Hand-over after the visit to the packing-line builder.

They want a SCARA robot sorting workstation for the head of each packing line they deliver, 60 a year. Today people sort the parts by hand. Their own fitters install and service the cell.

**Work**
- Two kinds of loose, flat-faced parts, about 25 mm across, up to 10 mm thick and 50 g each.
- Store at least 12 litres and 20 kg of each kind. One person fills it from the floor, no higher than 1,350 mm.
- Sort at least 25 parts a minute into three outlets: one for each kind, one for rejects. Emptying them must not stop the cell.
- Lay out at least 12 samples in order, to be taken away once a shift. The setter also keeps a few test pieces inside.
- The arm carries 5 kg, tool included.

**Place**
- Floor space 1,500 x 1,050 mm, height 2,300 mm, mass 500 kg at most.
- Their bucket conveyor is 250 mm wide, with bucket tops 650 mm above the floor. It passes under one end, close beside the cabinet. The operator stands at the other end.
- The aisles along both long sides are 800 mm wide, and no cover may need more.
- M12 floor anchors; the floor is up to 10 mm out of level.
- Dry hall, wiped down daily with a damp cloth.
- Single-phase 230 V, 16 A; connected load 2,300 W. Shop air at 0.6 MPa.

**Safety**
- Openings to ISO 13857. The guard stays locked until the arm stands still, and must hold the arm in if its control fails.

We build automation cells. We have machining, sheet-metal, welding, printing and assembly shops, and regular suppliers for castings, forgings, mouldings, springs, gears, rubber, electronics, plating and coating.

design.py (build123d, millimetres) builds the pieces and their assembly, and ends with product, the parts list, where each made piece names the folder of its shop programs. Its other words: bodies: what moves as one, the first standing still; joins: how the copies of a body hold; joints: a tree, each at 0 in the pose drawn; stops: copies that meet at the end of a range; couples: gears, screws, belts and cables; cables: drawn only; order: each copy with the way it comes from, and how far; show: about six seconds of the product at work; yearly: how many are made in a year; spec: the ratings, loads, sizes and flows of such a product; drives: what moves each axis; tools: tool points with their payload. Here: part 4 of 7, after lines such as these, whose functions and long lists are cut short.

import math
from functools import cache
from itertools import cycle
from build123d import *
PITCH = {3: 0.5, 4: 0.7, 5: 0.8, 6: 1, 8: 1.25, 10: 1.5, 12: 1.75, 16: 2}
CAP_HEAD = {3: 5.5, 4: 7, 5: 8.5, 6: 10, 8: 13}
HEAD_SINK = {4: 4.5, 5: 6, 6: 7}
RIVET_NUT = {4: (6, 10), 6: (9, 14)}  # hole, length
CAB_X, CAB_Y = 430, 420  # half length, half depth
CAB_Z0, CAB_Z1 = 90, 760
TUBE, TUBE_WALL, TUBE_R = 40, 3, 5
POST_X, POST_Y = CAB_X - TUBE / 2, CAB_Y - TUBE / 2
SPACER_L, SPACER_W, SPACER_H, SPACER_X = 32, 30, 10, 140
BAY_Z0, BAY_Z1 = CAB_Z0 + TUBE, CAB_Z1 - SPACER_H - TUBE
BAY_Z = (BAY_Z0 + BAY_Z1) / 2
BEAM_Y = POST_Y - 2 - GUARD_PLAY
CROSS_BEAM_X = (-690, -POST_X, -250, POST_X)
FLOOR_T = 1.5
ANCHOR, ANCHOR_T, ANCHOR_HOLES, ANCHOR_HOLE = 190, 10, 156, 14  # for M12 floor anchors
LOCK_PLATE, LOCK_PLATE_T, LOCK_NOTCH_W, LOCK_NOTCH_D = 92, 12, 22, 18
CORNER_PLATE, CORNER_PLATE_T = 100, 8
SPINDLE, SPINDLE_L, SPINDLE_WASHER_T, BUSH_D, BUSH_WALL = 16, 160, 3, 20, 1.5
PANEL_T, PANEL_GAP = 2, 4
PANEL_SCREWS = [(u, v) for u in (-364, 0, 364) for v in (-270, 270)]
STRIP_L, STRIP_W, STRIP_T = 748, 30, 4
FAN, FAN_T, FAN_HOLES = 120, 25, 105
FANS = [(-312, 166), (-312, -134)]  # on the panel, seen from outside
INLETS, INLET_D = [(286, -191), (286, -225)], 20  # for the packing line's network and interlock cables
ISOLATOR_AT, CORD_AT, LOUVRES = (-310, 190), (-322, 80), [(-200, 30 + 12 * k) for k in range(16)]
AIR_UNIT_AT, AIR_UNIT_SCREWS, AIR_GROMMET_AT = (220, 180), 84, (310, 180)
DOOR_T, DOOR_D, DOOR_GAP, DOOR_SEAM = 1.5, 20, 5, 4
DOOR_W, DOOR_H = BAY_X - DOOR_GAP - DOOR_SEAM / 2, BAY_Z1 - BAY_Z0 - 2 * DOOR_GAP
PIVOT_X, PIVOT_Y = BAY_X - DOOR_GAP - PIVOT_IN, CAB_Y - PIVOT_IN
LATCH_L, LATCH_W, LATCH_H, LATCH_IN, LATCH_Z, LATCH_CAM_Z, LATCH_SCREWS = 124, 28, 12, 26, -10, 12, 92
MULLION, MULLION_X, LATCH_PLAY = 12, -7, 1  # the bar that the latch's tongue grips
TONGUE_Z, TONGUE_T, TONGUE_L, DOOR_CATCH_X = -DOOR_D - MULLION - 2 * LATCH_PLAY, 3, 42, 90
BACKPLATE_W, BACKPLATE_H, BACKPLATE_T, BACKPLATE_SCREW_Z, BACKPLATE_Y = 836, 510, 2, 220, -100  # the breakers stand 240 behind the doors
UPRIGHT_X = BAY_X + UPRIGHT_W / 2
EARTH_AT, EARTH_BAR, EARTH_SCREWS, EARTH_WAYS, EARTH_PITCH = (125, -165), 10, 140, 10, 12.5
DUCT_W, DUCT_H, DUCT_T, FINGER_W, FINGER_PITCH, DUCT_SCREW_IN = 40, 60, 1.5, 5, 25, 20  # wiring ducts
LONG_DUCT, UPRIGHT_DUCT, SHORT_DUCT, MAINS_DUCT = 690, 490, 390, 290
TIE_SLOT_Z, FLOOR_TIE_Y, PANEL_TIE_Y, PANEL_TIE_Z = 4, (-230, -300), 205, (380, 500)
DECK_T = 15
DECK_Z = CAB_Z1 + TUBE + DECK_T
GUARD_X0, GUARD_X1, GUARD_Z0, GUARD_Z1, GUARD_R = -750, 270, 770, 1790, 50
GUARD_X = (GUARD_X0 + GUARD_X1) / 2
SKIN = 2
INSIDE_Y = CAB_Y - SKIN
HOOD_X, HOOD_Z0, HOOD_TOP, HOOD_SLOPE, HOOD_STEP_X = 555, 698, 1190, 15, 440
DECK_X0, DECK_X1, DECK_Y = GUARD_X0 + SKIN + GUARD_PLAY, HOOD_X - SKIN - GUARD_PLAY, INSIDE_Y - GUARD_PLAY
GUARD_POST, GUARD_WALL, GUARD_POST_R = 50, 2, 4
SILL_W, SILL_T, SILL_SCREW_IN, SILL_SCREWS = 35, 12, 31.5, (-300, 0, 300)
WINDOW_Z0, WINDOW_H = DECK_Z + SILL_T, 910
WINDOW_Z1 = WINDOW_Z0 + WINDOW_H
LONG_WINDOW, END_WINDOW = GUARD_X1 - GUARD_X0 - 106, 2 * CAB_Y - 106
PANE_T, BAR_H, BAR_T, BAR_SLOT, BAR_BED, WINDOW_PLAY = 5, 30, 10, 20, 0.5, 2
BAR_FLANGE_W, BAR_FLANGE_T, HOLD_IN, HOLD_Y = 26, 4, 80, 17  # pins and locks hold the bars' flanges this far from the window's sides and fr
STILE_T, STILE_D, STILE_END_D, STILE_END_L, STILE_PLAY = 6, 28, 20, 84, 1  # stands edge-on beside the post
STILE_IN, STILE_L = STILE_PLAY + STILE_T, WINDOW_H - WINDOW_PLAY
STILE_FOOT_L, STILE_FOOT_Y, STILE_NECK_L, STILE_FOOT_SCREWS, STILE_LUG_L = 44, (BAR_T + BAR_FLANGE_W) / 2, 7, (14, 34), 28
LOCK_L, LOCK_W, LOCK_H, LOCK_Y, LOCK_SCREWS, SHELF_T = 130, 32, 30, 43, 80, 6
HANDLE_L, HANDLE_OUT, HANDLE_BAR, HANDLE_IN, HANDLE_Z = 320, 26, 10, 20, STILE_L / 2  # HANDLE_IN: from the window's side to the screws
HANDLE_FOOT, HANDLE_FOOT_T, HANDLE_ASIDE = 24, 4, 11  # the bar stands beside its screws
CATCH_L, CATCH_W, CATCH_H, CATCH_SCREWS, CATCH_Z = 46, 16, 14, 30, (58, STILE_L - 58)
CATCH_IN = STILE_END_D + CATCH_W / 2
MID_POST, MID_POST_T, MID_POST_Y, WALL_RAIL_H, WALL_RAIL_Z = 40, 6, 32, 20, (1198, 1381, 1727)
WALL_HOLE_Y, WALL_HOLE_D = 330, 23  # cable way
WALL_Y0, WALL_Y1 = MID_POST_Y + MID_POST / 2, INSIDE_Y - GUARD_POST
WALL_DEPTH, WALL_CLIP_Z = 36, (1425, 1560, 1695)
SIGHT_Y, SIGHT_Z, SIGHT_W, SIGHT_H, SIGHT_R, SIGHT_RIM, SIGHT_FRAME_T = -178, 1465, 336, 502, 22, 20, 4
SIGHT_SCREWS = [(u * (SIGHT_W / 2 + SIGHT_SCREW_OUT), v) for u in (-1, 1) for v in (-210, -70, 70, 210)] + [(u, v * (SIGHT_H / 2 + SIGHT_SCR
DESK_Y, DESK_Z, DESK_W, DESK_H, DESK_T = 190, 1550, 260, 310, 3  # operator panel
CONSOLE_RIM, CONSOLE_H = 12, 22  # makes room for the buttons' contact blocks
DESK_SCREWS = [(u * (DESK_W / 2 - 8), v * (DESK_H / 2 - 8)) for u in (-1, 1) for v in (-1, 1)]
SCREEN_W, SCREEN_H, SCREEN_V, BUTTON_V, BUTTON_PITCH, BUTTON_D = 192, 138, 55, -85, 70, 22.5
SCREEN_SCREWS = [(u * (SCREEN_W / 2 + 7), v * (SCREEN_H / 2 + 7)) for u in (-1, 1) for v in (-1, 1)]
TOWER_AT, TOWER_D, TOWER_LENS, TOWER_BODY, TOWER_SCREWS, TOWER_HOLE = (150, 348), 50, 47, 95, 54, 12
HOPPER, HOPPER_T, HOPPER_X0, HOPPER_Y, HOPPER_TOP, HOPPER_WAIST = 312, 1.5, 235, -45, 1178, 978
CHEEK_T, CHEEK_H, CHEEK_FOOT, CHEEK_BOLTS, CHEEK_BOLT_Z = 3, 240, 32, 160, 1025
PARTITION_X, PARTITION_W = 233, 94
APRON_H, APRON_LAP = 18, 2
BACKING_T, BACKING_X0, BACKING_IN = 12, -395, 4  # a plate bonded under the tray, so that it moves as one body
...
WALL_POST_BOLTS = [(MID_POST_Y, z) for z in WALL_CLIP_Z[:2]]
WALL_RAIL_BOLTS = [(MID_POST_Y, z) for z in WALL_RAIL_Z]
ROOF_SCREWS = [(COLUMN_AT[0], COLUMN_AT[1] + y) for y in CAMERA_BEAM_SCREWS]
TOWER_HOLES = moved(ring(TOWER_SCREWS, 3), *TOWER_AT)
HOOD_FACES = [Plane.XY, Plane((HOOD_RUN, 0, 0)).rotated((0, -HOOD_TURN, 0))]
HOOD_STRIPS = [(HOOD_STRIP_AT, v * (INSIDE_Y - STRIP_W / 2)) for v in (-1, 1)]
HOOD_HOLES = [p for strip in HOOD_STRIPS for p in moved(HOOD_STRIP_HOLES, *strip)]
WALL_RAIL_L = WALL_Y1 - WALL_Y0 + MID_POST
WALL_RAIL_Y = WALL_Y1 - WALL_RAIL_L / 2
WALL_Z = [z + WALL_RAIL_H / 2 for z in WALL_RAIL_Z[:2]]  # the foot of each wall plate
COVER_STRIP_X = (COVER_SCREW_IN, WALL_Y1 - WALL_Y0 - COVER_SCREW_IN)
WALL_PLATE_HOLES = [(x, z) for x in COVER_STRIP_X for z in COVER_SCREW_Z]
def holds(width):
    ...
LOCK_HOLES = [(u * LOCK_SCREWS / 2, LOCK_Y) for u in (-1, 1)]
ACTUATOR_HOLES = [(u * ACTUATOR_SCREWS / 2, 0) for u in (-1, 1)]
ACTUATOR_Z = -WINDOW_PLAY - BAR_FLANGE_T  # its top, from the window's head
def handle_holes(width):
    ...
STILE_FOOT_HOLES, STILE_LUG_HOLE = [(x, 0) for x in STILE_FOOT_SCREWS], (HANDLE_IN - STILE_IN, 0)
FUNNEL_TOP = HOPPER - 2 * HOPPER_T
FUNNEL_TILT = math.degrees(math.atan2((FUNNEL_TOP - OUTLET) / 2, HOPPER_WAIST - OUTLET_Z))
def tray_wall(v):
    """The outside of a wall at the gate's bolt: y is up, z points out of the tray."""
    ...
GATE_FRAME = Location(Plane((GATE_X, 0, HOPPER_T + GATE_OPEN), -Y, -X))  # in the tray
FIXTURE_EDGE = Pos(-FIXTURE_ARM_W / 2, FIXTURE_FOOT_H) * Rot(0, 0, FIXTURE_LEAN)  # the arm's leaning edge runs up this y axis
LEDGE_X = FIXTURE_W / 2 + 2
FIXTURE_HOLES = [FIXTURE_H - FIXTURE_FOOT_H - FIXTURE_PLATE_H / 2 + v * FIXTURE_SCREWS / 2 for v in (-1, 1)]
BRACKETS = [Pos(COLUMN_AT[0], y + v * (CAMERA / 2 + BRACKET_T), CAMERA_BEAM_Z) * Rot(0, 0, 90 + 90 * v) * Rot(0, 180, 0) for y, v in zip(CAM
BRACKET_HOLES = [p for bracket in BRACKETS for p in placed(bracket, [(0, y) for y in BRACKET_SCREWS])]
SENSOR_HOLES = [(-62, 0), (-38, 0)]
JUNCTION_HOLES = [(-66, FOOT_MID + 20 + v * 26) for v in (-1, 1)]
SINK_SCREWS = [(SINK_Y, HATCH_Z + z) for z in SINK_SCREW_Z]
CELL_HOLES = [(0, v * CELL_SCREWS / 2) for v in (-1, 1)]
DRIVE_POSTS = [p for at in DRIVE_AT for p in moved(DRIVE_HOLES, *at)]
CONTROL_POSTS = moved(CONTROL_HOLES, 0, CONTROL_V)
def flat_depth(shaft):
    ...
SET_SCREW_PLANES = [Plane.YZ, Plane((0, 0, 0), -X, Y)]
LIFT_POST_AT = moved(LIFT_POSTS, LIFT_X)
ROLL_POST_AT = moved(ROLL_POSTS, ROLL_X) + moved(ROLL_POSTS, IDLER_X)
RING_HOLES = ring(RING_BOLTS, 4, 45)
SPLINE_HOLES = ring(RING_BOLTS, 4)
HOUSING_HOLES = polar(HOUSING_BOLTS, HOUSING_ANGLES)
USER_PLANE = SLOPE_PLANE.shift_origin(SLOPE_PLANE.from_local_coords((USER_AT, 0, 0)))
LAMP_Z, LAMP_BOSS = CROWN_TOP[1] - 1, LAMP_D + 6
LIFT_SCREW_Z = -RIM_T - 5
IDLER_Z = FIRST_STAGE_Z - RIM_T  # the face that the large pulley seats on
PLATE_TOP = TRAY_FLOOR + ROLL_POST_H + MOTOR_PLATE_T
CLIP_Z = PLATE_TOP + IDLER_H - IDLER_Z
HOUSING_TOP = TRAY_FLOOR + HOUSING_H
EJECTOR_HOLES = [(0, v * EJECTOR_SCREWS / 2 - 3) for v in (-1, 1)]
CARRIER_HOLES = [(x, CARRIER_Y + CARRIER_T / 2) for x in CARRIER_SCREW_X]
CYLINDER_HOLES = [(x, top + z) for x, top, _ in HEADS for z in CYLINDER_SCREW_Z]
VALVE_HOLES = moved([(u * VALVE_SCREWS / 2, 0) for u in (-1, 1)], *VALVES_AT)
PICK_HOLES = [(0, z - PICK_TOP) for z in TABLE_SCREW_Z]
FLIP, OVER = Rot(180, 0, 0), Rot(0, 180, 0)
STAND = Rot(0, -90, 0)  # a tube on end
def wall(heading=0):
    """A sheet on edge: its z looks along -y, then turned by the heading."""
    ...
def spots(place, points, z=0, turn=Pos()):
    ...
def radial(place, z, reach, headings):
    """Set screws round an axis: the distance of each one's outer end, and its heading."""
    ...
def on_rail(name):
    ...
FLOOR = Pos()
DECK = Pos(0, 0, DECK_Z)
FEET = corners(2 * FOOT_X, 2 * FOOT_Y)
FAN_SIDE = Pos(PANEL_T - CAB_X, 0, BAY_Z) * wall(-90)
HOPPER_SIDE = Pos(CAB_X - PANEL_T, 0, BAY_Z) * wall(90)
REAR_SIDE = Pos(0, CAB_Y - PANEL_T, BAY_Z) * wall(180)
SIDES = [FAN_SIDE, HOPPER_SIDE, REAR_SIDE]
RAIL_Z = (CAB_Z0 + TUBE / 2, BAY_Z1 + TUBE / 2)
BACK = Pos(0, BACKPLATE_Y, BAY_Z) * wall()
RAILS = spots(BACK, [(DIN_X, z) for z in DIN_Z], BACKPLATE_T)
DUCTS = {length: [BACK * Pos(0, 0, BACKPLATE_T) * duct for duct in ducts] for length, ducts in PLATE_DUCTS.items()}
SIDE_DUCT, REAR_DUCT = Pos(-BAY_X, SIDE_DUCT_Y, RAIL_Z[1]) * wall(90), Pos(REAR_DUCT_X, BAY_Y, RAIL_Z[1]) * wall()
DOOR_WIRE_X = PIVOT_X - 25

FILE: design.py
EARTH_BAR_AT = BACK * Pos(*EARTH_AT, BACKPLATE_T)
DOOR_X = (DOOR_SEAM + DOOR_W) / 2
LATCH = Pos(-LATCH_IN, -CAB_Y, BAY_Z + LATCH_Z) * wall()
BARREL = LATCH * Pos(0, LATCH_CAM_Z)
PIVOTS = [(-PIVOT_X, -PIVOT_Y), (PIVOT_X, -PIVOT_Y)]
DOOR_CATCHES = spots(FLOOR, [(u * DOOR_CATCH_X, CATCH_W / 2 - POST_Y) for u in (-1, 1)], BAY_Z1, OVER)
CATCH_HOLES = [(u * CATCH_SCREWS / 2, 0) for u in (-1, 1)]
WINDOW_CATCHES = [[window * Pos(u * (width / 2 + 1), CATCH_IN, z) * Rot(0, -90 * u, 0) for window, width in WINDOWS for u in (-1, 1)] for z in CATCH_Z]
PANE_IN = (BAR_T + PANE_T) / 2
STILES = [window * Pos(u * (width / 2 - STILE_IN), 0, HANDLE_Z) * turn for window, width in WINDOWS for u, turn in ((-1, Pos()), (1, OVER))]  # x toward the pane, y inward
STILE_FEET = [stile * Pos(0, STILE_FOOT_Y, v * (STILE_L / 2 - BAR_FLANGE_T - STILE_T / 2)) for stile in STILES for v in (-1, 1)]
RIGHT_WALL = Pos(GUARD_X1 - SKIN, 0, 0) * wall(90)
WALL_X = GUARD_X1 - SKIN - MID_POST / 2
SIGHT = RIGHT_WALL * Pos(SIGHT_Y, SIGHT_Z)
DESK = RIGHT_WALL * Pos(DESK_Y, DESK_Z, SKIN + CONSOLE_H)
ISOLATOR = HOPPER_SIDE * Pos(*ISOLATOR_AT, PANEL_T)
WALL_FACES = [RIGHT_WALL * Pos(WALL_Y0, z, -WALL_DEPTH) for z in WALL_Z]
HOOD = Pos(GUARD_X1, 0, HOOD_TOP) * Rot(0, HOOD_SLOPE, 0) * FLIP
LOCKS = [window * Pos(x, 0, WINDOW_H) for window, width in WINDOWS for x in holds(width)]
ACTUATORS = [lock * Pos(0, HOLD_Y, ACTUATOR_Z) for lock in LOCKS]
# Earth studs by the copy that they are welded to; each one's x points to where its wire comes from
EARTHED = {name: Location(Plane(at, toward, out)) for name, at, toward, out in (
    ("Cabinet floor-1", (EARTH_AT[0], -260, BAY_Z0 + FLOOR_T), Y, Z), ("Fan panel-1", (PANEL_T - CAB_X, -230, 170), Y, X), ("Side panel-1", (CAB_X - PANEL_T, -240, 200), Y, -X),
    ("Rear panel-1", (300, CAB_Y - PANEL_T, 600), Z, -Y), ("Left door-1", (-DOOR_WIRE_X, DOOR_T - CAB_Y, 260), -Z, Y), ("Right door-1", (DOOR_WIRE_X, DOOR_T - CAB_Y, 260), -Z, Y),
    ("Deck-1", (-360, 260, DECK_Z - DECK_T), Y, -Z), ("Right skin-1", (GUARD_X1 - SKIN, WALL_HOLE_Y + 20, 1500), -Z, -X))}
BUTTONS = [(u * BUTTON_PITCH, BUTTON_V) for u in (1, 0, -1)]
TOWER = Pos(*TOWER_AT, GUARD_Z1)
WAIST = HOPPER_WAIST - DECK_Z
FEED_TRAYS = [tray * Pos(0, 0, VIBRATOR_H + BACKING_T) for tray in TRAYS]
GATE_BOLTS = [tray * tray_wall(v).location * Pos(0, GATE_BOLT_Z) for tray in FEED_TRAYS for v in (-1, 1)]
CHEEK_BOLT_AT = [(u * CHEEK_BOLTS / 2, CHEEK_BOLT_Z - DECK_Z) for u in (-1, 1)]
FIXTURE = Pos(*FIXTURE_AT, DECK_Z) * wall()
FIXTURE_FACE = FIXTURE * FIXTURE_EDGE * Location(Plane((0, sum(FIXTURE_HOLES) / 2, 0), -Z, -X))
LEDGES = [FIXTURE_FACE * Location(Plane((LEDGE_X, v * FIXTURE_PLATE_H / 2, FIXTURE_T / 2), -v * X, v * Y)) for v in (-1, 1)]
CAMERAS = [Pos(COLUMN_AT[0], y, CAMERA_Z) * Rot(0, 0, a) for y, a in zip(CAMERA_Y, (0, 180))]
SENSOR_CLAMP = Pos(*COLUMN_AT, SENSOR_CLAMP_Z)

BASE = Pos(*J1_AT, BASE_Z)
HATCHES = [BASE * Pos(u * BASE_W / 2, HATCH_Y, HATCH_Z) * wall(90 * u) for u in (-1, 1)]
PORT = BASE * Pos(0, BASE_REAR, PORT_Z) * wall(180)
SINK = BASE * Pos(SINK_X, SINK_Y + SINK_T / 2, HATCH_Z) * wall()
SHOULDER_MOTOR = BASE * Pos(0, 0, BASE_H - COLLAR_SINK) * Rot(0, 0, 90)
SHOULDER = BASE * Pos(0, 0, BASE_H + COLLAR_H - REDUCER_SINK) * Rot(0, 0, 90)
INNER = Pos(*J1_AT, LINK_Z) * Rot(0, 0, FACING + J1)
OUTER = INNER * Pos(LINK_1, 0, LINK_H + LINK_GAP) * Rot(0, 0, J2)
ELBOW_MOTOR = OUTER * Pos(0, 0, TRAY_FLOOR) * OVER
ELBOW = OUTER * Pos(0, 0, REDUCER_SINK) * OVER
LIFT_PLATE_Z = TRAY_FLOOR + LIFT_POST_H
LIFT_MOTOR = OUTER * Pos(LIFT_X, 0, LIFT_PLATE_Z + MOTOR_PLATE_T) * FLIP
LIFT_BRAKE = OUTER * Pos(LIFT_X, 0, LIFT_PLATE_Z - BRAKE_POST_H)
BRAKE_PLUG = Pos(LIFT_X, -MOTORS[200][0] / 2, BRAKE_PLUG_Z) * wall()  # in the outer link
ROLL_MOTOR = OUTER * Pos(ROLL_X, 0, PLATE_TOP) * FLIP
IDLER = OUTER * Pos(IDLER_X, 0, 0)
NOSE = OUTER * Pos(LINK_2, 0, 0)
QUILL = NOSE * Rot(0, 0, J4)
LARGE_PULLEYS = [IDLER * Pos(0, 0, IDLER_Z), QUILL * Pos(0, 0, SPLINE_Z1), NOSE * Pos(0, 0, SCREW_NUT_Z0) * FLIP]
SMALL_PULLEYS = [OUTER * Pos(ROLL_X, 0, FIRST_STAGE_Z), IDLER * Pos(0, 0, SECOND_STAGE_Z)]
BELT_UP = (TEETH_W - BELT_W) / 2
USER = OUTER * USER_PLANE.location
CONDUIT_ENDS = [BASE * Pos(0, CONDUIT_BASE_Y, BASE_H), OUTER * Pos(CONDUIT_COVER_X, 0, CONDUIT_SEAT)]
STOP_COLLARS = [QUILL * Pos(0, 0, z) for z in (LOWER_STOP_Z, UPPER_STOP_Z)]
CARRIER = QUILL * Pos(0, CARRIER_Y + CARRIER_T, 0) * wall()
CYLINDERS = [QUILL * Pos(x, CARRIER_Y, top) for x, top, _ in HEADS]
TABLES = [cylinder * Pos(0, 0, -out) for cylinder, (_, _, out) in zip(CYLINDERS, HEADS)]
CUP_Y = CARRIER_Y - CYLINDER_D - TABLE_T - PICK_T / 2
PICKS = [table * Pos(0, CUP_Y - CARRIER_Y, PICK_TOP) for table in TABLES]
EJECTORS = [QUILL * Pos(u * EJECTOR_X, 0, HUB_Z) for u in (-1, 1)]
BARS = [Pos(0, BAR_T / 2, BAR_H / 2), Pos(0, BAR_T / 2, STILE_L - BAR_H / 2) * OVER]
CONTROLLER = SINK * Pos(0, CONTROL_V, -BOARD_POST) * OVER
IDLER_BEARINGS = [IDLER * Pos(0, 0, PLATE_TOP + z) for z in (0, IDLER_H - BEARING_W)]

AT = {
    # cabinet frame
    "Front post": spots(FLOOR, [(-POST_X, -POST_Y), (POST_X, -POST_Y)], (CAB_Z0 + CAB_Z1) / 2, STAND),
    "Rear post": spots(FLOOR, [(-POST_X, POST_Y), (POST_X, POST_Y)], (CAB_Z0 + CAB_Z1) / 2, STAND),
    "Door rail": [Pos(0, -POST_Y, RAIL_Z[0]), Pos(0, -POST_Y, RAIL_Z[1]) * OVER],
    "Mullion": [Pos(MULLION_X, DOOR_D + LATCH_PLAY + MULLION / 2 - CAB_Y, BAY_Z) * STAND],
    "Rear rail": [Pos(0, POST_Y, z) for z in RAIL_Z],
    "Side rail": [Pos(u * POST_X, 0, z) * Rot(0, 0, -90 * u) for z in RAIL_Z for u in (-1, 1)],
    "Backplate upright": spots(BACK, [(u * UPRIGHT_X, 0) for u in (-1, 1)], 0, Rot(0, 0, 90)),
    "Frame spacer": spots(FLOOR, corners(2 * SPACER_X, 2 * POST_Y), CAB_Z1 - SPACER_H),
    "Deck beam": [Pos((CAB_X + DECK_X0) / 2, v * BEAM_Y, CAB_Z1 + TUBE / 2) for v in (-1, 1)],
    "Cross beam": [Pos(x, 0, CAB_Z1 + TUBE / 2) * Rot(0, 0, 90) for x in CROSS_BEAM_X],
    "Panel strip": [side * Rot(0, 0, a) * Pos(0, BAY_Z0 - BAY_Z + STRIP_W / 2, -STRIP_T) for side in SIDES for a in (0, 180)],
    "Cabinet floor": [Pos(0, 0, BAY_Z0)],
    "Corner plate": spots(FLOOR, FEET, CAB_Z0 - CORNER_PLATE_T),
    "Spindle bush": spots(FLOOR, FEET, CAB_Z0),
    "Rivet nut M6": spots(FLOOR, DECK_SCREWS, DECK_Z - DECK_T) + spots(FLOOR, PIVOTS, BAY_Z0) + spots(FLOOR, PIVOTS, BAY_Z1, FLIP),
    "Rivet nut M4": [p for catch in DOOR_CATCHES + WINDOW_CATCHES[0] + WINDOW_CATCHES[1] for p in spots(catch, CATCH_HOLES)],
    # feet
    "Lock plate": spots(FLOOR, FEET, CAB_Z0 - CORNER_PLATE_T - LOCK_PLATE_T),
    "Foot column": spots(FLOOR, FEET, ANCHOR_T),
    "Anchor plate": spots(FLOOR, FEET),
    "Levelling spindle": spots(FLOOR, FEET, SPINDLE_L),
    "Spindle washer": spots(FLOOR, FEET, BAY_Z0 + FLOOR_T),
    "Spindle nut": spots(FLOOR, FEET, BAY_Z0 + FLOOR_T + SPINDLE_WASHER_T),
    # panels, fans and doors
    "Fan panel": [FAN_SIDE],
    "Side panel": [HOPPER_SIDE],
    "Isolator handle": [ISOLATOR],
    "Isolator": [ISOLATOR],
    "Rear panel": [REAR_SIDE],
    "Panel screw": [p for side in SIDES for p in spots(side, PANEL_SCREWS, PANEL_T)],
    "Cabinet fan": spots(FAN_SIDE, FANS, 0, FLIP),
    "Fan stud": spots(FAN_SIDE, FAN_STUDS, PANEL_T, FLIP),
    "Fan nut": spots(FAN_SIDE, FAN_STUDS, -FAN_T, FLIP),
    "Cord grip": spots(HOPPER_SIDE, [CORD_AT], PANEL_T),
    "Inlet grommet": spots(FAN_SIDE, INLETS, PANEL_T) + spots(HOPPER_SIDE, [AIR_GROMMET_AT], PANEL_T),
    "Left door": [Pos(-DOOR_X, -CAB_Y, BAY_Z) * OVER * Rot(-90, 0, 0)],
    "Right door": [Pos(DOOR_X, -CAB_Y, BAY_Z) * Rot(-90, 0, 0)],
    "Pivot screw, thread lock": spots(FLOOR, PIVOTS, BAY_Z0 + DOOR_GAP + DOOR_T + 0.5) + spots(FLOOR, PIVOTS, BAY_Z1 - DOOR_GAP - DOOR_T - 0.5, FLIP),
    "Pivot washer": spots(FLOOR, PIVOTS, BAY_Z0),
    "Door latch": [LATCH],
    "Latch barrel": [BARREL],
    "Latch tongue": [BARREL],
    "Tongue screw, thread lock": [BARREL * Pos(0, 0, TONGUE_Z - TONGUE_T) * FLIP],
    "Latch screw, thread lock": spots(LATCH, [(0, v * LATCH_SCREWS / 2) for v in (-1, 1)], -DOOR_T, FLIP),
    "Door catch": DOOR_CATCHES,
    "Door catch screw": [p for catch in DOOR_CATCHES for p in spots(catch, CATCH_HOLES, CATCH_H)],
    # switchgear
    "Backplate": [BACK],
    "Backplate screw": spots(BACK, BACKPLATE_SCREWS, BACKPLATE_T),
    "Backplate nut": spots(BACK, BACKPLATE_NUTS, 0, FLIP),
    "Mounting rail": RAILS,
    "Rail screw": spots(BACK, DIN_SCREWS, BACKPLATE_T + 1),
    "Long duct": DUCTS[LONG_DUCT],
    "Short duct": DUCTS[SHORT_DUCT] + [SIDE_DUCT],
    "Mains duct": DUCTS[MAINS_DUCT],
    "Upright duct": DUCTS[UPRIGHT_DUCT],
    "Rear duct": [REAR_DUCT],
    "Duct screw": spots(BACK, DUCT_SCREWS, BACKPLATE_T + DUCT_T) + spots(SIDE_DUCT, duct_holes(SHORT_DUCT), DUCT_T) + spots(REAR_DUCT, duct_holes(UPRIGHT_DUCT), DUCT_T),
    "Tie mount": spots(FLOOR, [(u * DOOR_WIRE_X, y) for u in (-1, 1) for y in FLOOR_TIE_Y], BAY_Z0 + FLOOR_T)
    + spots(FAN_SIDE, [(-PANEL_TIE_Y, z - BAY_Z) for z in PANEL_TIE_Z], 0, FLIP),
    "Drive supply": on_rail("Drive supply"),
    "Logic supply": on_rail("Logic supply"),
    "Safety relay": on_rail("Safety relay"),
    "Cell controller": on_rail("Cell controller"),
    "Network switch": on_rail("Network switch"),
    "Main breaker": on_rail("Main breaker"),
    "Mains filter": on_rail("Mains filter"),
    "Terminal block": on_rail("Terminal block"),
    "Vision computer": on_rail("Vision computer"),
    "Fuse row": on_rail("Fuse row"),
    "Safe fuse row": on_rail("Safe fuse row"),
    "Motor breaker": on_rail("Motor breaker"),
    "Brake chopper": on_rail("Brake chopper"),
    "Contactor": on_rail("Contactor"),
    "Air unit": [HOPPER_SIDE * Pos(*AIR_UNIT_AT, PANEL_T)],
    "Air unit screw": spots(HOPPER_SIDE, AIR_UNIT_HOLES, PANEL_T + 3),
    "Air unit nut": spots(HOPPER_SIDE, AIR_UNIT_HOLES, 0, FLIP),
    "Earth bar": [EARTH_BAR_AT],
    "Earth screw": spots(EARTH_BAR_AT, EARTH_HOLES, EARTH_BAR),
    "Earth stud": list(EARTHED.values()),
    "Earth lug": [stud * Pos(0, 0, 1) for stud in EARTHED.values()],
    "Earth nut": [stud * Pos(0, 0, 2) for stud in EARTHED.values()],
    # deck
    "Deck": [Pos(0, 0, DECK_Z - DECK_T)],
    "Drop chute": spots(DECK, CHUTES, NEST_T - CHUTE_L),
    "Deck screw": spots(DECK, DECK_SCREWS),
    "Deck grommet": spots(DECK, DECK_GROMMETS),
    "Exhaust valve": [Pos(*EXHAUST_AT, DECK_Z - DECK_T) * FLIP],
    "Feeder": [DECK * Pos(*FEEDER_AT)],
    "Feeder rim": [DECK * Pos(*FEEDER_AT)],
    "Feeder screw, thread lock": spots(DECK * Pos(*FEEDER_AT), FEEDER_SCREWS, 4),
    "Vibrator": TRAYS,
    "Vibrator screw, thread lock": [p for tray in TRAYS for p in spots(tray, VIBRATOR_HOLES, VIBRATOR_FLANGE_T)],
    "Feed tray": FEED_TRAYS,
    "Tray backing": [tray * Pos(0, 0, VIBRATOR_H) for tray in TRAYS],
    "Tray screw, thread lock": [p for tray in FEED_TRAYS for p in spots(tray, TRAY_SCREWS, HOPPER_T)],
    "Feed gate": [tray * GATE_FRAME for tray in FEED_TRAYS],
    "Gate bolt": [bolt * Pos(0, 0, -2 * HOPPER_T) * FLIP for bolt in GATE_BOLTS],
    "Gate nut": GATE_BOLTS,
    "Hopper cheek": CHEEKS,
    "Stand screw": spots(DECK, STAND_HOLES, CHEEK_T),
    "Hopper bin": [hopper * Pos(-HOPPER / 2, 0, WAIST) * wall(90) for hopper in HOPPERS],
    "Hopper back": [hopper * Pos(HOPPER / 2, 0, WAIST) * wall(-90) for hopper in HOPPERS],
    "Funnel plate": [hopper * Rot(0, 0, 90 * k) * Pos(0, -FUNNEL_TOP / 2, WAIST) * Rot(90 + FUNNEL_TILT, 0, 0) for hopper in HOPPERS for k in range(4)],
    "Hopper bolt, thread lock": [p for cheek, bins in zip(CHEEKS, (1, 1, 0)) for p in spots(cheek * wall(), CHEEK_BOLT_AT, -CHEEK_T - bins * HOPPER_T, FLIP)],
    "Hopper nut": [p for cheek, bins in zip(CHEEKS, (0, 1, 1)) for p in spots(cheek * wall(), CHEEK_BOLT_AT, bins * HOPPER_T)],
    "Nest": [DECK * Pos(*NEST_AT)],
    "Nest screw": spots(DECK * Pos(*NEST_AT), NEST_SCREWS, NEST_T - NEST_DEPTH),
    "Nest insert": [DECK * Pos(*NEST_AT, NEST_T - NEST_DEPTH)],
    "Air jet foot": [DECK * Pos(*AIR_JET_AT)],
    "Air jet": [DECK * Pos(*AIR_JET_AT)],
    "Check camera": [DECK * Pos(*CHECK_CAMERA_AT)],

    "Sensor foot screw": spots(DECK, SMALL_UNIT_HOLES, 6),
    "Light post": [DECK * Pos(*LIGHT_POST_AT)],
    "Bar light": [DECK * Pos(*LIGHT_POST_AT, LIGHT_POST_H)],
    "Light screw": [DECK * Pos(*LIGHT_POST_AT, LIGHT_POST_H + 8)],
    "Post screw": spots(DECK, UNDERSIDE_HOLES, -DECK_T, FLIP),
    "Fixture arm": [FIXTURE],
    "Fixture plate": [FIXTURE_FACE],
    "Fixture screw": spots(FIXTURE_FACE, [(0, v * FIXTURE_SCREWS / 2) for v in (-1, 1)], FIXTURE_T),
    "Fixture cap": LEDGES[:1],
    "Fixture lip": LEDGES[1:],
    "Ledge screw": [p for ledge in LEDGES for p in spots(ledge, [(u * FIXTURE_SLOT_PITCH / 2, 0) for u in (-1, 1)], LEDGE_T)],
    # cameras
    "Camera column": [DECK * Pos(*COLUMN_AT)],
    "Sensor clamp": [SENSOR_CLAMP],
    "Clamp screw": radial(SENSOR_CLAMP, SENSOR_CLAMP_H / 2, [COLUMN / 2 + 20], [0]),
    "Level sensor": [SENSOR_CLAMP],
    "Level sensor screw": spots(SENSOR_CLAMP, SENSOR_HOLES, -14, FLIP),
    "Camera beam": [Pos(*COLUMN_AT, CAMERA_BEAM_Z) * Rot(0, 0, 90)],
    "Beam screw": [Pos(*COLUMN_AT, CAMERA_BEAM_Z + CAMERA_BEAM_H)],
    "Camera bracket": BRACKETS,
    "Bracket screw": spots(FLOOR, BRACKET_HOLES, CAMERA_BEAM_Z - BRACKET_T, FLIP),
    "Camera": CAMERAS,
    "Camera screw": [p for camera in CAMERAS for p in spots(camera * wall(), [(0, z) for z in CAMERA_SCREW_Z], CAMERA / 2 + BRACKET_T)],
    # guard
    "Long skin": [Pos(0, y, 0) * wall() for y in (-INSIDE_Y, CAB_Y)],
    "Left skin": [Pos(GUARD_X0 + SKIN, 0, 0) * wall(-90)],
    "Right skin": [RIGHT_WALL],
    "Roof": [Pos(GUARD_X, 0, GUARD_Z1) * FLIP],
    "Hood": [HOOD],
    "Hood strip": [p for face in HOOD_FACES for p in spots(HOOD * face.location, HOOD_STRIPS, SKIN)],
    "Hood screw": [p for face in HOOD_FACES for p in spots(HOOD * face.location, HOOD_HOLES, 0, FLIP)],
    "Corner post": [Pos(GUARD_X + u * (LONG_WINDOW + 2 + GUARD_POST) / 2, v * (INSIDE_Y - GUARD_POST / 2), (DECK_Z + WINDOW_Z1) / 2) * Rot(0, 0, a) * STAND
                    for u, v, a in ((1, 1, 0), (-1, 1, 90), (-1, -1, 180), (1, -1, 270))],
    "Wall post": [RIGHT_WALL * Pos(MID_POST_Y, WALL_Z[1], -MID_POST_T) * Rot(0, 0, 90)],
    "Wall post bolt": spots(RIGHT_WALL, WALL_POST_BOLTS, -MID_POST_T, FLIP),
    "Wall rail": [Pos(WALL_X, WALL_RAIL_Y, z) * Rot(0, 0, 90) for z in WALL_RAIL_Z],
    "Wall rail bolt": spots(RIGHT_WALL, WALL_RAIL_BOLTS, -MID_POST, FLIP),
    "Rail grommet": [Pos(WALL_X, WALL_HOLE_Y, z + WALL_RAIL_H / 2) for z in WALL_RAIL_Z],
    "Rail plug": [Pos(WALL_X, WALL_Y1 - WALL_RAIL_L, z) * wall() for z in WALL_RAIL_Z[1:]],
    "Lower wall plate": WALL_FACES[:1],
    "Upper wall plate": WALL_FACES[1:],
    "Cover strip": spots(WALL_FACES[0], [(x, 0) for x in COVER_STRIP_X], SKIN, Rot(0, 0, 90)),
    "Wall plate screw": spots(WALL_FACES[0], WALL_PLATE_HOLES, 0, FLIP),
    "Wall clip": [Pos(GUARD_X1 - SKIN - WALL_DEPTH - 5, WALL_Y1, z) * wall() for z in WALL_CLIP_Z],
    "Wall lip": [Pos(WALL_X, 0, HOOD_TOP)],
    "Hopper apron": [RIGHT_WALL * Pos(0, HOPPER_TOP - APRON_LAP, -MID_POST - SKIN)],
    "Partition": [Pos(PARTITION_X, 0, 0) * wall(90)],
    "Wall nut": spots(SIGHT, SIGHT_SCREWS, SKIN),
    "Wall bolt nut": spots(RIGHT_WALL, WALL_POST_BOLTS + WALL_RAIL_BOLTS, SKIN),
    "Console": [DESK * OVER],
    "Console nut": spots(DESK, DESK_SCREWS, -SKIN, FLIP),
    "Roof nut": spots(FLOOR, TOWER_HOLES, GUARD_Z1 - SKIN, FLIP),
    "Long sill": [window for window, _ in WINDOWS[:2]],
    "End sill": [WINDOWS[2][0]],
    "Sill screw": spots(DECK, SILL_HOLES, SILL_T),
    "Sill pin": [window * Pos(x, HOLD_Y, -SILL_T) for window, width in WINDOWS for x in holds(width)],
    "Roof screw": spots(FLOOR, ROOF_SCREWS, GUARD_Z1),
    "Sight pane": [SIGHT * Pos(0, 0, -PANE_T)],
    "Sight frame": [SIGHT * Pos(0, 0, -PANE_T - SIGHT_FRAME_T)],
    "Sight screw": spots(SIGHT, SIGHT_SCREWS, -PANE_T - SIGHT_FRAME_T, FLIP),
    "Window catch": WINDOW_CATCHES[0],
    "Upper window catch": WINDOW_CATCHES[1],
    "Catch screw": [p for catch in WINDOW_CATCHES[0] + WINDOW_CATCHES[1] for p in spots(catch, CATCH_HOLES, CATCH_H)],
    "Lock shelf": [lock * Pos(0, 0, SHELF_T / 2) * turn for lock, turn in zip(LOCKS, [OVER, Pos()] * len(WINDOWS))],
    "Window switch": LOCKS,
    "Window switch screw, thread lock": [p for lock in LOCKS for p in spots(lock, LOCK_HOLES, HEAD_SINK[5] - LOCK_H, FLIP)],
    "Long pane": [window * Pos(0, PANE_IN, 0) * wall() for window, _ in WINDOWS[:2]],
    "End pane": [WINDOWS[2][0] * Pos(0, PANE_IN, 0) * wall()],
    "Long window bar": [window * bar for window, _ in WINDOWS[:2] for bar in BARS],
    "End window bar": [WINDOWS[2][0] * bar for bar in BARS],
    "Window stile": [stile * Pos(-STILE_T / 2, 0, 0) * STAND for stile in STILES],
    "Stile foot": STILE_FEET,
    "Stile lug": [stile * Pos(0, PANE_IN + STILE_T / 2, v * HANDLE_L / 2) * wall() for stile in STILES for v in (-1, 1)],
    "Stile screw, thread lock": [p for foot, turn in zip(STILE_FEET, cycle([FLIP, Pos()])) for p in spots(foot * turn, STILE_FOOT_HOLES, STILE_T / 2 + BAR_FLANGE_T)],
    "Lock actuator": ACTUATORS,
    "Actuator screw, thread lock": [p for actuator in ACTUATORS for p in spots(actuator, ACTUATOR_HOLES, BAR_FLANGE_T)],
    "Window handle": [stile * Pos(STILE_LUG_HOLE[0], PANE_IN - PANE_T, 0) * wall() for stile in STILES],
    "Handle screw": [p for window, width in WINDOWS for p in spots(window * wall(), handle_holes(width), HANDLE_FOOT_T + PANE_T - PANE_IN)],
    "Operator plate": [DESK],
    "Operator plate screw": spots(DESK, DESK_SCREWS, DESK_T),
    "Touch panel": [DESK * Pos(0, SCREEN_V, DESK_T)],
    "Touch panel screw": spots(DESK * Pos(0, SCREEN_V), SCREEN_SCREWS, 0, FLIP),
    "Emergency stop button": spots(DESK, BUTTONS[:1], DESK_T),
    "Push button": spots(DESK, BUTTONS[1:], DESK_T),
    "Button nut": spots(DESK, BUTTONS, 0, FLIP) + [ISOLATOR * Pos(0, 0, -PANEL_T) * FLIP],
    "Contact block": spots(DESK, BUTTONS, DESK_T),
    "Roof grommet": [TOWER],
    "Tower stem": [TOWER],
    "Green lens": [TOWER * Pos(0, 0, TOWER_BODY)],
    "Yellow lens": [TOWER * Pos(0, 0, TOWER_BODY + TOWER_LENS)],
    "Red lens": [TOWER * Pos(0, 0, TOWER_BODY + 2 * TOWER_LENS)],
    "Tower screw": spots(FLOOR, TOWER_HOLES, GUARD_Z1 + 3),
    # arm: pedestal and base
    "Riser": [BASE * Pos(0, FOOT_MID + v * FOOT_BOLTS / 2, -PEDESTAL_T - RISER) for v in (-1, 1)],
    "Pedestal plate": [BASE * Pos(0, 0, -PEDESTAL_T)],
    "Junction box": [BASE * Pos(0, 0, -PEDESTAL_T)],
    "Junction screw": spots(BASE, JUNCTION_HOLES, -PEDESTAL_T - 30, FLIP),
    "Foot dowel": spots(BASE, FOOT_DOWELS, -DOWEL_SEAT),
    "Foot bolt": spots(BASE, FOOT_HOLES, FOOT_T),
    "Base": [BASE],
    "Base cover": HATCHES,
    "Base cover screw": [p for hatch in HATCHES for p in spots(hatch, HATCH_SCREWS, HATCH_T)],
    "Front guard": [BASE],
    "Connector plate": [PORT],
    "Connector plate screw": spots(PORT, PORT_SCREWS, HATCH_T),
    "Base socket": [PORT * Pos(*POWER_SOCKET, HATCH_T)],
    "Power socket nut": [PORT * Pos(*POWER_SOCKET) * FLIP],
    "Logic socket": [PORT * Pos(*LOGIC_SOCKET, HATCH_T)],
    "Network socket": [PORT * Pos(*NETWORK_SOCKET, HATCH_T)],
    "Socket nut": spots(PORT, [LOGIC_SOCKET, NETWORK_SOCKET], 0, FLIP) + [OUTER * Pos(LAMP_X, 0, LAMP_Z - LAMP_BOSS_H) * FLIP],
    "Air union": [PORT * Pos(*PORT_AIR, HATCH_T), USER * Pos(*USER_AIR, USER_T)],
    "Tool socket": [USER * Pos(*USER_SOCKET, USER_T)],
    "Union nut": [PORT * Pos(*PORT_AIR) * FLIP] + spots(USER, [USER_AIR, USER_SOCKET], 0, FLIP),
    "Backup cell": [PORT * Pos(*CELL_AT, HATCH_T)],
    "Cell case screw": spots(PORT * Pos(*CELL_AT), CELL_HOLES, HATCH_T + 3),
    "Cell case nut": spots(PORT * Pos(*CELL_AT), CELL_HOLES, 0, FLIP),
    "Heat sink": [SINK],
    "Heat sink screw": spots(BASE * Pos(CHANNEL_DEPTH - BASE_W / 2, 0, 0) * wall(-90), [(-y, z) for y, z in SINK_SCREWS]),
    "Board post": spots(SINK, DRIVE_POSTS, SINK_T) + spots(SINK, CONTROL_POSTS, 0, FLIP),
    "Thermal pad": spots(SINK, moved(DRIVE_AT, 0, RIB_V), SINK_T + RIB_H),
    "Drive board": spots(SINK, DRIVE_AT, SINK_T + BOARD_POST),
    "Controller board": [CONTROLLER],
    "Board screw": spots(SINK, DRIVE_POSTS, SINK_T + BOARD_POST + BOARD_T) + spots(SINK, CONTROL_POSTS, -BOARD_POST - BOARD_T, FLIP),
    "Conduit fitting": CONDUIT_ENDS,
    "Conduit nut": [CONDUIT_ENDS[0] * Pos(0, 0, -BASE_ROOF) * FLIP, CONDUIT_ENDS[1] * Pos(0, 0, -CONDUIT_BOSS_H) * FLIP],
    "Shoulder buffer": spots(BASE, J1_BUFFERS, BASE_H),
    # arm: shoulder and inner link
    "Shoulder flange": [BASE * Pos(0, 0, BASE_H)],
    "Shoulder motor": [SHOULDER_MOTOR],
    "Shoulder encoder": [SHOULDER_MOTOR],
    "Shoulder rotor": [SHOULDER_MOTOR],
    "Motor seal": [motor * Pos(0, 0, O_RING_GROOVE / 2) for motor in (SHOULDER_MOTOR, ELBOW_MOTOR)],
    "Shoulder motor screw, thread lock": spots(SHOULDER_MOTOR, ring(MOTORS[400][2], 4, 45), -MOTOR_FLANGE_T, FLIP),
    "Shoulder reducer": [SHOULDER],
    "Shoulder flexspline": [INNER * Pos(0, 0, SHOULDER_SEAT - REDUCERS[25][1] - REDUCER_OUT)],
    "Shoulder wave generator": [SHOULDER],
    "Shoulder set screw, thread lock": radial(SHOULDER, sum(REDUCERS[25][-2:]) / 2, (14, 15), (0, 90)),
    "Shoulder seal": [SHOULDER * Pos(0, 0, O_RING_GROOVE / 2)],
    "Shoulder case screw, thread lock": spots(SHOULDER, ring(REDUCERS[25][2], 8, 22.5), REDUCERS[25][1]),
    "Inner link": [INNER],
    "Shoulder output screw, thread lock": spots(INNER, ring(REDUCERS[25][4], 8), LINK_H - HEAD_SINK[6]),
    # arm: elbow and outer link
    "Outer link": [OUTER],
    "Elbow motor": [ELBOW_MOTOR],
    "Elbow encoder": [ELBOW_MOTOR * Rot(0, 0, 180)],
    "Elbow rotor": [ELBOW_MOTOR],
    "Elbow motor screw, thread lock": spots(ELBOW_MOTOR, ring(MOTORS[200][2], 4, 45), -MOTOR_FLANGE_T, FLIP),
    "Elbow reducer": [ELBOW],
    "Elbow flexspline": [INNER * Pos(LINK_1, 0, ELBOW_SEAT + REDUCERS[20][1] + REDUCER_OUT) * OVER],
    "Elbow wave generator": [ELBOW],
    "Elbow set screw, thread lock": radial(ELBOW, sum(REDUCERS[20][-2:]) / 2, (14, 15), (0, 90)),
    "Elbow seal": [ELBOW * Pos(0, 0, O_RING_GROOVE / 2)],
    "Elbow case screw, thread lock": spots(ELBOW, ring(REDUCERS[20][2], 8, 22.5), REDUCERS[20][1]),
    "Elbow output screw, thread lock": spots(INNER * Pos(LINK_1, 0), ring(REDUCERS[20][4], 8), HEAD_SINK[5], FLIP),
    "Elbow buffer": [OUTER * Pos(J2_BUFFER_X, 0) * FLIP],
    # arm: lift and roll
    "Lift brake": [LIFT_BRAKE],
    "Brake disc": [LIFT_BRAKE],
    "Brake plug": [OUTER * BRAKE_PLUG],
    "Brake post": spots(LIFT_BRAKE, BRAKE_POSTS, BRAKE_POST_H, FLIP),
    "Brake screw, thread lock": spots(LIFT_BRAKE, BRAKE_POSTS, -BRAKE_EAR_T, FLIP),
    "Lift post": spots(OUTER, LIFT_POST_AT, TRAY_FLOOR),
    "Roll post": spots(OUTER, ROLL_POST_AT, TRAY_FLOOR),
    "Lift motor plate": [OUTER * Pos(LIFT_X, 0, LIFT_PLATE_Z)],
    "Roll motor plate": spots(OUTER, [(ROLL_X, 0), (IDLER_X, 0)], PLATE_TOP - MOTOR_PLATE_T),
    "Motor plate screw, thread lock": spots(OUTER, LIFT_POST_AT, LIFT_PLATE_Z + MOTOR_PLATE_T) + spots(OUTER, ROLL_POST_AT, PLATE_TOP),
    "Lift motor": [LIFT_MOTOR],
    "Lift encoder": [LIFT_MOTOR],
    "Lift rotor": [LIFT_MOTOR],
    "Lift motor screw, thread lock": spots(LIFT_MOTOR, ring(MOTORS[200][2], 4, 45), -MOTOR_FLANGE_T, FLIP),
    "Lift pulley": [OUTER * Pos(LIFT_X, 0, LIFT_TEETH_Z)],
    "Lift set screw, thread lock": radial(OUTER * Pos(LIFT_X, 0, LIFT_TEETH_Z), LIFT_SCREW_Z, (14, 15), (0, 90)),
    "Roll motor": [ROLL_MOTOR],
    "Roll encoder": [ROLL_MOTOR],
    "Roll rotor": [ROLL_MOTOR],
    "Roll motor screw, thread lock": spots(ROLL_MOTOR, ring(MOTORS[100][2], 4, 45), -MOTOR_FLANGE_T, FLIP),
    "Small pulley": SMALL_PULLEYS,
    "Pulley set screw, thread lock": [p for pulley in SMALL_PULLEYS for p in radial(pulley, PINION_SCREW_Z, (PINION_HUB / 2 - flat_depth(IDLER_SHAFT), PINION_HUB / 2), (0, 90))],
    "Large pulley": LARGE_PULLEYS,
    "Pulley screw, thread lock": [p for pulley in LARGE_PULLEYS for p in spots(pulley, ring(PULLEY_BOLTS, 4, 45), PULLEY_WEB)],
    "Idler shaft": LARGE_PULLEYS[:1],
    "Idler housing": [IDLER * Pos(0, 0, PLATE_TOP)],
    "Idler screw, thread lock": spots(IDLER, ring(MOTORS[100][2], 4, 45), PLATE_TOP + IDLER_FLANGE_T),
    "Bearing outer ring": IDLER_BEARINGS,
    "Bearing inner ring": IDLER_BEARINGS,
    "Idler clip": [IDLER * Pos(0, 0, IDLER_Z + CLIP_Z + 0.05)],
    "Lift belt": [OUTER * Pos(LIFT_X, 0, LIFT_TEETH_Z + BELT_UP)],
    "Roll belt": [SMALL_PULLEYS[0] * Pos(0, 0, BELT_UP)],
    "Spline belt": [SMALL_PULLEYS[1] * Pos(0, 0, BELT_UP)],
    "Spline nut ring": [NOSE * Pos(0, 0, TRAY_FLOOR)],
    "Spline nut": [QUILL],
    "Screw nut ring": [NOSE * Pos(0, 0, HOUSING_TOP)],
    "Screw nut": [NOSE],
    "Ring screw, thread lock": spots(NOSE, SPLINE_HOLES, TRAY_FLOOR + RING_FLANGE_T) + spots(NOSE, RING_HOLES, HOUSING_TOP + RING_FLANGE_T),
    "Nut housing": [NOSE * Pos(0, 0, TRAY_FLOOR)],
    "Housing screw, thread lock": spots(NOSE, HOUSING_HOLES, HOUSING_TOP),
    "Quill": [QUILL],
    "Stop collar": STOP_COLLARS,
    "Collar screw": [collar * wall() * Pos(STOP_SCREW_X, STOP_H / 2, STOP_SEAT) for collar in STOP_COLLARS],
    "Quill head": [QUILL * Pos(0, 0, QUILL_Z1)],
    # arm: cover
    "Rear cover post": spots(OUTER, REAR_POSTS, TRAY_FLOOR),
    "Front cover post": spots(OUTER, FRONT_POSTS, TRAY_FLOOR),
    "Arm cover": [OUTER * Rot(0, 0, -COVER_DIAGONAL)],
    "Cover screw": spots(OUTER, REAR_POSTS, TRAY_FLOOR + REAR_POST_H + 4) + spots(OUTER, FRONT_POSTS, TRAY_FLOOR + FRONT_POST_H + 4),
    "Quill cap": [NOSE * Pos(0, 0, NECK_Z)],
    "User panel": [USER],
    "User panel screw": spots(USER, USER_SCREWS, USER_T),
    "Brake button": [USER * Pos(*BRAKE_BUTTON, USER_T)],
    "Brake button nut": [USER * Pos(*BRAKE_BUTTON) * FLIP],
    "Status lamp": [OUTER * Pos(LAMP_X, 0, LAMP_Z)],
    # tool
    "Tool hub": [QUILL * Pos(0, 0, HUB_Z)],
    "Hub clamp screw, thread lock": spots(QUILL * Pos(0, 0, HUB_Z) * wall(), HUB_CLAMP_SCREWS, HUB_W / 2),
    "Hub set screw, thread lock": radial(QUILL, HUB_Z + HUB_SET_SCREW_Z, [QUILL_D / 2 - 1 + 8], [-90]),
    "Tool plate": [QUILL * Pos(0, 0, TOP_Z)],
    "Hub screw, thread lock": spots(QUILL, HUB_SCREWS, TOP_Z + HEAD_SINK[4], FLIP),
    "Carrier": [CARRIER],
    "Carrier screw, thread lock": spots(QUILL, CARRIER_HOLES, HUB_Z),
    "Head cylinder": CYLINDERS,
    "Head table": TABLES,
    "Cylinder screw, thread lock": spots(CARRIER, CYLINDER_HOLES, 0, FLIP),
    "Speed controller": [p for cylinder, a in zip(CYLINDERS, (180, 180, 0, 0)) for p in spots(cylinder, [(0, y) for y in PORT_Y], 0, Rot(0, 0, a))],
    "Nozzle": [PICKS[0] * wall(), PICKS[1] * wall(180)],
    "Stem holder": [pick * wall() for pick in PICKS[2:]],
    "Head screw, thread lock": [p for pick in PICKS for p in spots(pick * wall(), PICK_HOLES, PICK_T / 2)],
    "Suction cup": [pick * Pos(0, 0, -NOZZLE_L) for pick in PICKS[:2]],
    "Stem suction cup": [pick * Pos(0, 0, -HOLDER_L) for pick in PICKS[2:]],
    "Ejector": EJECTORS,
    "Ejector screw": [p for ejector in EJECTORS for p in spots(ejector, EJECTOR_HOLES, 26)],
    "Valve block": [CARRIER * Pos(*VALVES_AT) * FLIP],
    "Valve block screw": spots(CARRIER, VALVE_HOLES, -10, FLIP),
}


# ================================================================ what each piece is
STAINLESS, STEEL, SHEET = "stainless steel 304", "mild steel S235", "steel DC01"
ALUMINIUM, ALUMINIUM_SHEET, EXTRUSION, CASTING = "aluminium 6061-T6", "aluminium 5052-H32", "aluminium 6063-T6", "aluminium A356"
BRUSHED, BRIGHT, BLACK = "stainless steel", "#dcdcde paint", "black plastic"
GREY, LIGHT_GREY, OFF_WHITE, WHITE, ARM_GREY = "#a2a3a6 paint", "#c6c6c8 paint", "#d6d6d8 paint", "#e4e4e6 paint", "#606062 paint"
CHARCOAL, BLACK_PAINT, DARK_GREY, SATIN_BLACK = "#2c2d30 paint", "#14171a paint", "#404042 paint", "#1c1c1e paint"
SERVO = {watts: f"AC servo motor 48 V {watts} W, {torque} N m rated, {3 * torque:.1f} N m peak, 6000 rpm, with shaft seal and 17-bit absolute encoder" for watts,
    torque in ((400, 1.27), (200, 0.64), (100, 0.32))}
STRAIN_WAVE = {size: f"strain wave reducer size {size}, ratio {RATIO}, high-torque unit with crossed-roller bearing and lip seal" for size in REDUCERS}
BALL_SCREW = f"ball screw spline shaft {QUILL_D} x {LEAD} lead with rotary nut in angular-contact bearings"
SPLINE_NUT = f"rotary ball spline nut {QUILL_D} in angular-contact bearings"
BRAKE = "spring-applied brake 24 V 7 W, 1.5 N m, with two ears, for a square hub of 12"
CYLINDER = f"guided slide cylinder, bore 10, stroke {HEAD_STROKE}, 0.5 MPa, with reed switches"
CAM_LATCH = "flush quarter-turn cam latch with detent"
FLEXIBLE_FEEDER = "vibrating flexible feeder 24 V 60 W with backlight"
AIR_JET = "flat air jet 48 wide, with a solenoid valve 24 V 1 W in its foot"
LIGHT_TOWER = "three-colour LED light tower 24 V 3 W"


def made(folder, material, finish):
    return {"folder": folder, "material": material, "finish": finish}


def bought(name, finish, grams, threads=(), **more):
    return {"bought": name, "finish": finish, "grams": grams, **({"threads": list(threads)} if threads else {}), **more}


def across(d, plane, z0, z1, points=ORIGIN, pitch=None, outside=False):
    """Threads square to a plane."""
    return [{"male": outside, "d": d, "pitch": pitch or PITCH[d], "from": list(plane.from_local_coords((u, v, z0))), "to": list(plane.from_local_coords((u, v, z1)))} for u, v in points]


def female(d, z0, z1, points=ORIGIN, pitch=None):
    return across(d, Plane.XY, z0, z1, points, pitch)

def male(d, z0, z1, pitch=None):
    return across(d, Plane.XY, z0, z1, ORIGIN, pitch, True)


def hex_post(d, height):
    stud, socket = post_threads(d, height)
    return bought(f"hexagon post M{d} x {height}, male-female", "zinc steel", round(0.0055 * CAP_HEAD[d] ** 2 * height + 0.5, 1),
        male(d, 0, -stud) + female(d, height, height - socket), material="steel")


def rivet_nut(d):
    return bought(f"knurled blind rivet nut M{d} with a flush head", "steel", round(0.05 * d ** 2.4, 1), female(d, 0, -RIVET_NUT[d][1]), material="stainless steel")


def duct(length):
    return bought(f"open wiring duct {DUCT_W} x {DUCT_H} with hooked fingers, cut to {length}", "grey plastic", round(0.18 * length), material="PVC")


def output_threads(size):
    _, height, _, _, circle, screw, *_ = REDUCERS[size]
    return female(screw, height + REDUCER_OUT, height + REDUCER_OUT - 12, ring(circle, 8))


def hub_threads(size):
    return [thread for plane in SET_SCREW_PLANES for thread in across(5, plane, 7, 15, [(0, sum(REDUCERS[size][-2:]) / 2)])]


PIECES = {
    "Front post": made("frame_post", STAINLESS, BRUSHED),
    "Rear post": made("frame_post", STAINLESS, BRUSHED),
    "Door rail": made("door_rail", STAINLESS, BRUSHED),
    "Mullion": made("mullion", STAINLESS, BRUSHED),
    "Rear rail": made("rear_rail", STAINLESS, BRUSHED),
    "Side rail": made("side_rail", STAINLESS, BRUSHED),
    "Backplate upright": made("backplate_upright", STAINLESS, BRUSHED),
    "Frame spacer": made("frame_spacer", STAINLESS, BRUSHED),
    "Deck beam": made("deck_beam", STAINLESS, BRUSHED),
    "Cross beam": made("cross_beam", STAINLESS, BRUSHED),
    "Panel strip": made("panel_strip", STAINLESS, BRUSHED),
    "Cabinet floor": made("cabinet_floor", STAINLESS, BRUSHED),
    "Corner plate": made("corner_plate", STAINLESS, BRUSHED),
    "Spindle bush": made("spindle_bush", STAINLESS, BRUSHED),
    "Rivet nut M6": rivet_nut(6),
    "Rivet nut M4": rivet_nut(4),
    "Lock plate": made("lock_plate", STEEL, "zinc steel"),
    "Foot column": made("foot_column", EXTRUSION, "aluminium"),
    "Anchor plate": made("anchor_plate", STEEL, "chrome"),
    "Levelling spindle": {"bought": "ROD M16x160"},
    "Spindle washer": {"bought": "ISO7089 M16"},
    "Spindle nut": {"bought": "ISO4032 M16"},
    "Fan panel": made("fan_panel", SHEET, LIGHT_GREY),
    "Side panel": made("side_panel", SHEET, LIGHT_GREY),
    "Isolator handle": bought("rotary handle 22 mm for an isolator, takes a padlock", "red plastic", 50, male(22, 0, -12, pitch=1)),
    "Isolator": bought("clip-on mains switch 230 V 20 A, two poles, with shrouded terminals", "grey plastic", 110),
    "Rear panel": made("rear_panel", SHEET, LIGHT_GREY),
    "Panel screw": {"bought": "ISO7380 M4x8"},
    "Cabinet fan": bought("fan 120 x 25, 24 V 4 W, with filter mat", BLACK, 170),
    "Fan stud": {"bought": "STUD M4x35"},
    "Fan nut": {"bought": "ISO10511 M4"},
    "Cord grip": bought("strain-relief bushing, a cord grip for a cord of 9 in a hole of 20", BLACK, 4, material="PA6"),
    "Inlet grommet": bought("grommet for a hole of 20", "black rubber", 2, material="rubber"),
    "Left door": made("left_door", SHEET, GREY),
    "Right door": made("right_door", SHEET, GREY),
    "Pivot screw, thread lock": bought("shoulder screw ISO 7379 8 x 7, M6", "steel", 9, male(6, -7, -16), material="steel"),
    "Pivot washer": bought("nylon spacer 8.2 x 14 x 5", BLACK, 1, material="PA6"),
    "Door latch": bought(CAM_LATCH, "chrome", 160, female(4, 0, 8, [(0, v * LATCH_SCREWS / 2) for v in (-1, 1)]), material="zinc"),
    "Latch barrel": bought(CAM_LATCH, "chrome", 30, female(5, TONGUE_Z - TONGUE_T + 0.2, TONGUE_Z + 8), material="zinc"),
    "Latch tongue": bought("cam tongue 42 for a square of 8", "zinc steel", 20, material="steel"),
    "Tongue screw, thread lock": {"bought": "ISO7380 M5x8"},
    "Latch screw, thread lock": {"bought": "ISO7380 M4x8"},
    "Door catch": bought("magnet catch 20 N", "steel", 30),
    "Door catch screw": {"bought": "ISO7380 M4x20"},
    "Backplate": made("backplate", "galvanised steel DX51D", "zinc steel"),
    "Backplate screw": {"bought": "ISO7380 M6x12"},
    "Backplate nut": {"bought": "CLINCH M4"},
    "Mounting rail": bought("mounting rail EN 60715 35 x 7.5, 720 long", "zinc steel", 250, material="steel"),
    "Rail screw": {"bought": "ISO7380 M4x6"},
    "Long duct": duct(LONG_DUCT),
    "Short duct": duct(SHORT_DUCT),
    "Mains duct": duct(MAINS_DUCT),
    "Upright duct": duct(UPRIGHT_DUCT),
    "Rear duct": duct(UPRIGHT_DUCT),
    "Duct screw": {"bought": "ISO7380 M4x8"},
    "Tie mount": bought("self-adhesive mount for a cable tie", BLACK, 1.5, material="PA6"),
    "Drive supply": bought("power supply 230 V to 48 V 20 A 960 W, 30 A peak, with load sharing, with rail clip", "aluminium", 2470),
    "Logic supply": bought("power supply 230 V to 24 V 20 A 480 W, with rail clip", "aluminium", 1050),
    "Safety relay": bought("safety relay 24 V 4 W, two channels, manual reset, PL e, with one instant and two delayed outputs, with rail clip", "yellow plastic", 350),
    "Cell controller": bought("PLC 24 V 10 W, 24 inputs and 16 protected outputs of 2 A, with rail clip", "dark grey plastic", 450),
    "Network switch": bought("Ethernet switch 24 V 30 W, eight ports, four with PoE, with rail clip", "dark grey plastic", 300),
    "Main breaker": bought("circuit breaker 230 V C16, two poles, with rail clip", "white plastic", 240),
    "Mains filter": bought("mains filter 230 V 16 A, with rail clip", "aluminium", 400),
    "Terminal block": bought("terminal row 230 V 32 A with earth terminals, with rail clip", "grey plastic", 260),
    "Vision computer": bought("industrial computer 24 V 45 W, with rail clip", "dark grey plastic", 1800),
    "Fuse row": bought("electronic fuses 24 V, eight channels of 1 to 4 A, with rail clip", "grey plastic", 220),
    "Safe fuse row": bought("electronic fuses 24 V, four channels of 1 to 4 A, with rail clip", "grey plastic", 130),
    "Motor breaker": bought("four circuit breakers 60 V DC on one busbar, C10, C6, C6 and C4, with rail clip", "white plastic", 480),
    "Brake chopper": bought("shunt regulator 48 V that clamps at 53 V, with resistor, 1.5 kW peak and 50 W steady, with rail clip", "aluminium", 550),
    "Contactor": bought("safety contactor 48 V DC 63 A, three poles and a mirror contact, coil 24 V 5 W, with rail clip", "white plastic", 850),
    "Air unit": bought("lockable shut-off valve, filter and regulator 0.5 MPa, with monitored dump valve 24 V 2 W and pressure switch", "white plastic", 520),
    "Air unit screw": {"bought": "ISO7380 M4x8"},
    "Air unit nut": {"bought": "CLINCH M4"},
    "Earth bar": bought("earth terminal bar, ten ways", "brass", 105, material="brass"),
    "Earth screw": {"bought": "ISO7380 M4x16"},
    "Earth stud": bought("weld stud ISO 13918 PT M5 x 10, for the earth wire", "steel", 1.7, male(5, 1, 10), material="stainless steel"),
    "Earth lug": bought("ring terminal M5 for the earth wire", "brass", 0.5, material="brass"),
    "Earth nut": {"bought": "ISO7040 M5"},
    "Deck": made("deck", STEEL, BLACK_PAINT),
    "Drop chute": made("drop_chute", STEEL, BLACK_PAINT),
    "Deck screw": {"bought": "ISO10642 M6x25"},
    "Deck grommet": bought("grommet for a hole of 32", "black rubber", 7, material="rubber"),
    "Exhaust valve": bought("push valve that vents the shut-off air line, M5 stud", "#b23a22 plastic", 20, male(5, 0, -8)),
    "Feeder": bought(FLEXIBLE_FEEDER, BLACK, 7500),
    "Feeder rim": bought(FLEXIBLE_FEEDER, "aluminium", 70),
    "Feeder screw, thread lock": {"bought": "ISO4762 M6x16"},
    "Vibrator": bought("vibratory bunker drive 24 V DC 40 W with built-in 50 Hz driver, for a tray of 6 kg and a fill of 25 kg", BLACK, 9000,
                       female(6, VIBRATOR_H, VIBRATOR_H - TRAY_THREAD, TRAY_SCREWS)),
    "Vibrator screw, thread lock": {"bought": "ISO4762 M6x20"},
    "Feed tray": made("feed_tray", SHEET, CHARCOAL),
    "Tray backing": made("tray_backing", ALUMINIUM, CHARCOAL),
    "Tray screw, thread lock": {"bought": "ISO7380 M6x25"},
    "Feed gate": made("feed_gate", SHEET, CHARCOAL),
    "Gate bolt": {"bought": "ISO7380 M5x12"},
    "Gate nut": {"bought": "ISO7040 M5"},
    "Hopper cheek": made("hopper_cheek", SHEET, BLACK_PAINT),
    "Stand screw": {"bought": "ISO4762 M6x16"},
    "Hopper bin": made("hopper_bin", SHEET, OFF_WHITE),
    "Hopper back": made("hopper_back", SHEET, OFF_WHITE),
    "Funnel plate": made("funnel_plate", SHEET, CHARCOAL),
    "Hopper bolt, thread lock": {"bought": "ISO7380 M5x12"},
    "Hopper nut": {"bought": "ISO4032 M5"},
    "Nest": made("nest", ALUMINIUM, "aluminium"),
    "Nest screw": {"bought": "ISO10642 M6x25"},
    "Nest insert": made("nest_insert", "acetal (POM)", BLACK),
    "Air jet foot": bought(AIR_JET, BLACK, 50),
    "Air jet": bought(AIR_JET, "#a8321a plastic", 20),
    "Check camera": bought("PoE camera 48 V 4 W that looks up, with ring light", "dark grey plastic", 110),
    "Sensor foot screw": {"bought": "ISO4762 M5x16"},
    "Light post": made("light_post", ALUMINIUM, DARK_GREY),
    "Bar light": bought("LED bar light 24 V 3 W", "aluminium", 80),
    "Light screw": {"bought": "ISO7380 M5x16"},
    "Post screw": {"bought": "ISO4762 M5x25"},
    "Fixture arm": made("fixture_arm", ALUMINIUM, "aluminium"),
    "Fixture plate": made("fixture_plate", ALUMINIUM, DARK_GREY),
    "Fixture screw": {"bought": "ISO4762 M4x16"},
    "Fixture cap": made("fixture_cap", ALUMINIUM, "aluminium"),
    "Fixture lip": made("fixture_lip", ALUMINIUM, "aluminium"),
    "Ledge screw": {"bought": "ISO7380 M4x10"},
    "Camera column": made("camera_column", EXTRUSION, SATIN_BLACK),
    "Sensor clamp": made("sensor_clamp", ALUMINIUM, "aluminium"),
    "Clamp screw": {"bought": "ISO4026 M8x20"},
    "Level sensor": bought("photoelectric sensor 24 V 1 W", "grey plastic", 25),
    "Level sensor screw": {"bought": "ISO4762 M4x20"},
    "Camera beam": made("camera_beam", ALUMINIUM, SATIN_BLACK),
    "Beam screw": {"bought": "ISO10642 M5x50"},
    "Camera bracket": made("camera_bracket", ALUMINIUM_SHEET, "#767c94 paint"),
    "Bracket screw": {"bought": "ISO4762 M5x12"},
    "Camera": bought("PoE camera 48 V 3 W, 1/1.8 inch, with 25 mm C-mount lens", BLACK, 130, across(3, Plane.XZ, CAMERA / 2, CAMERA / 2 - 6, [(0, z) for z in CAMERA_SCREW_Z])),
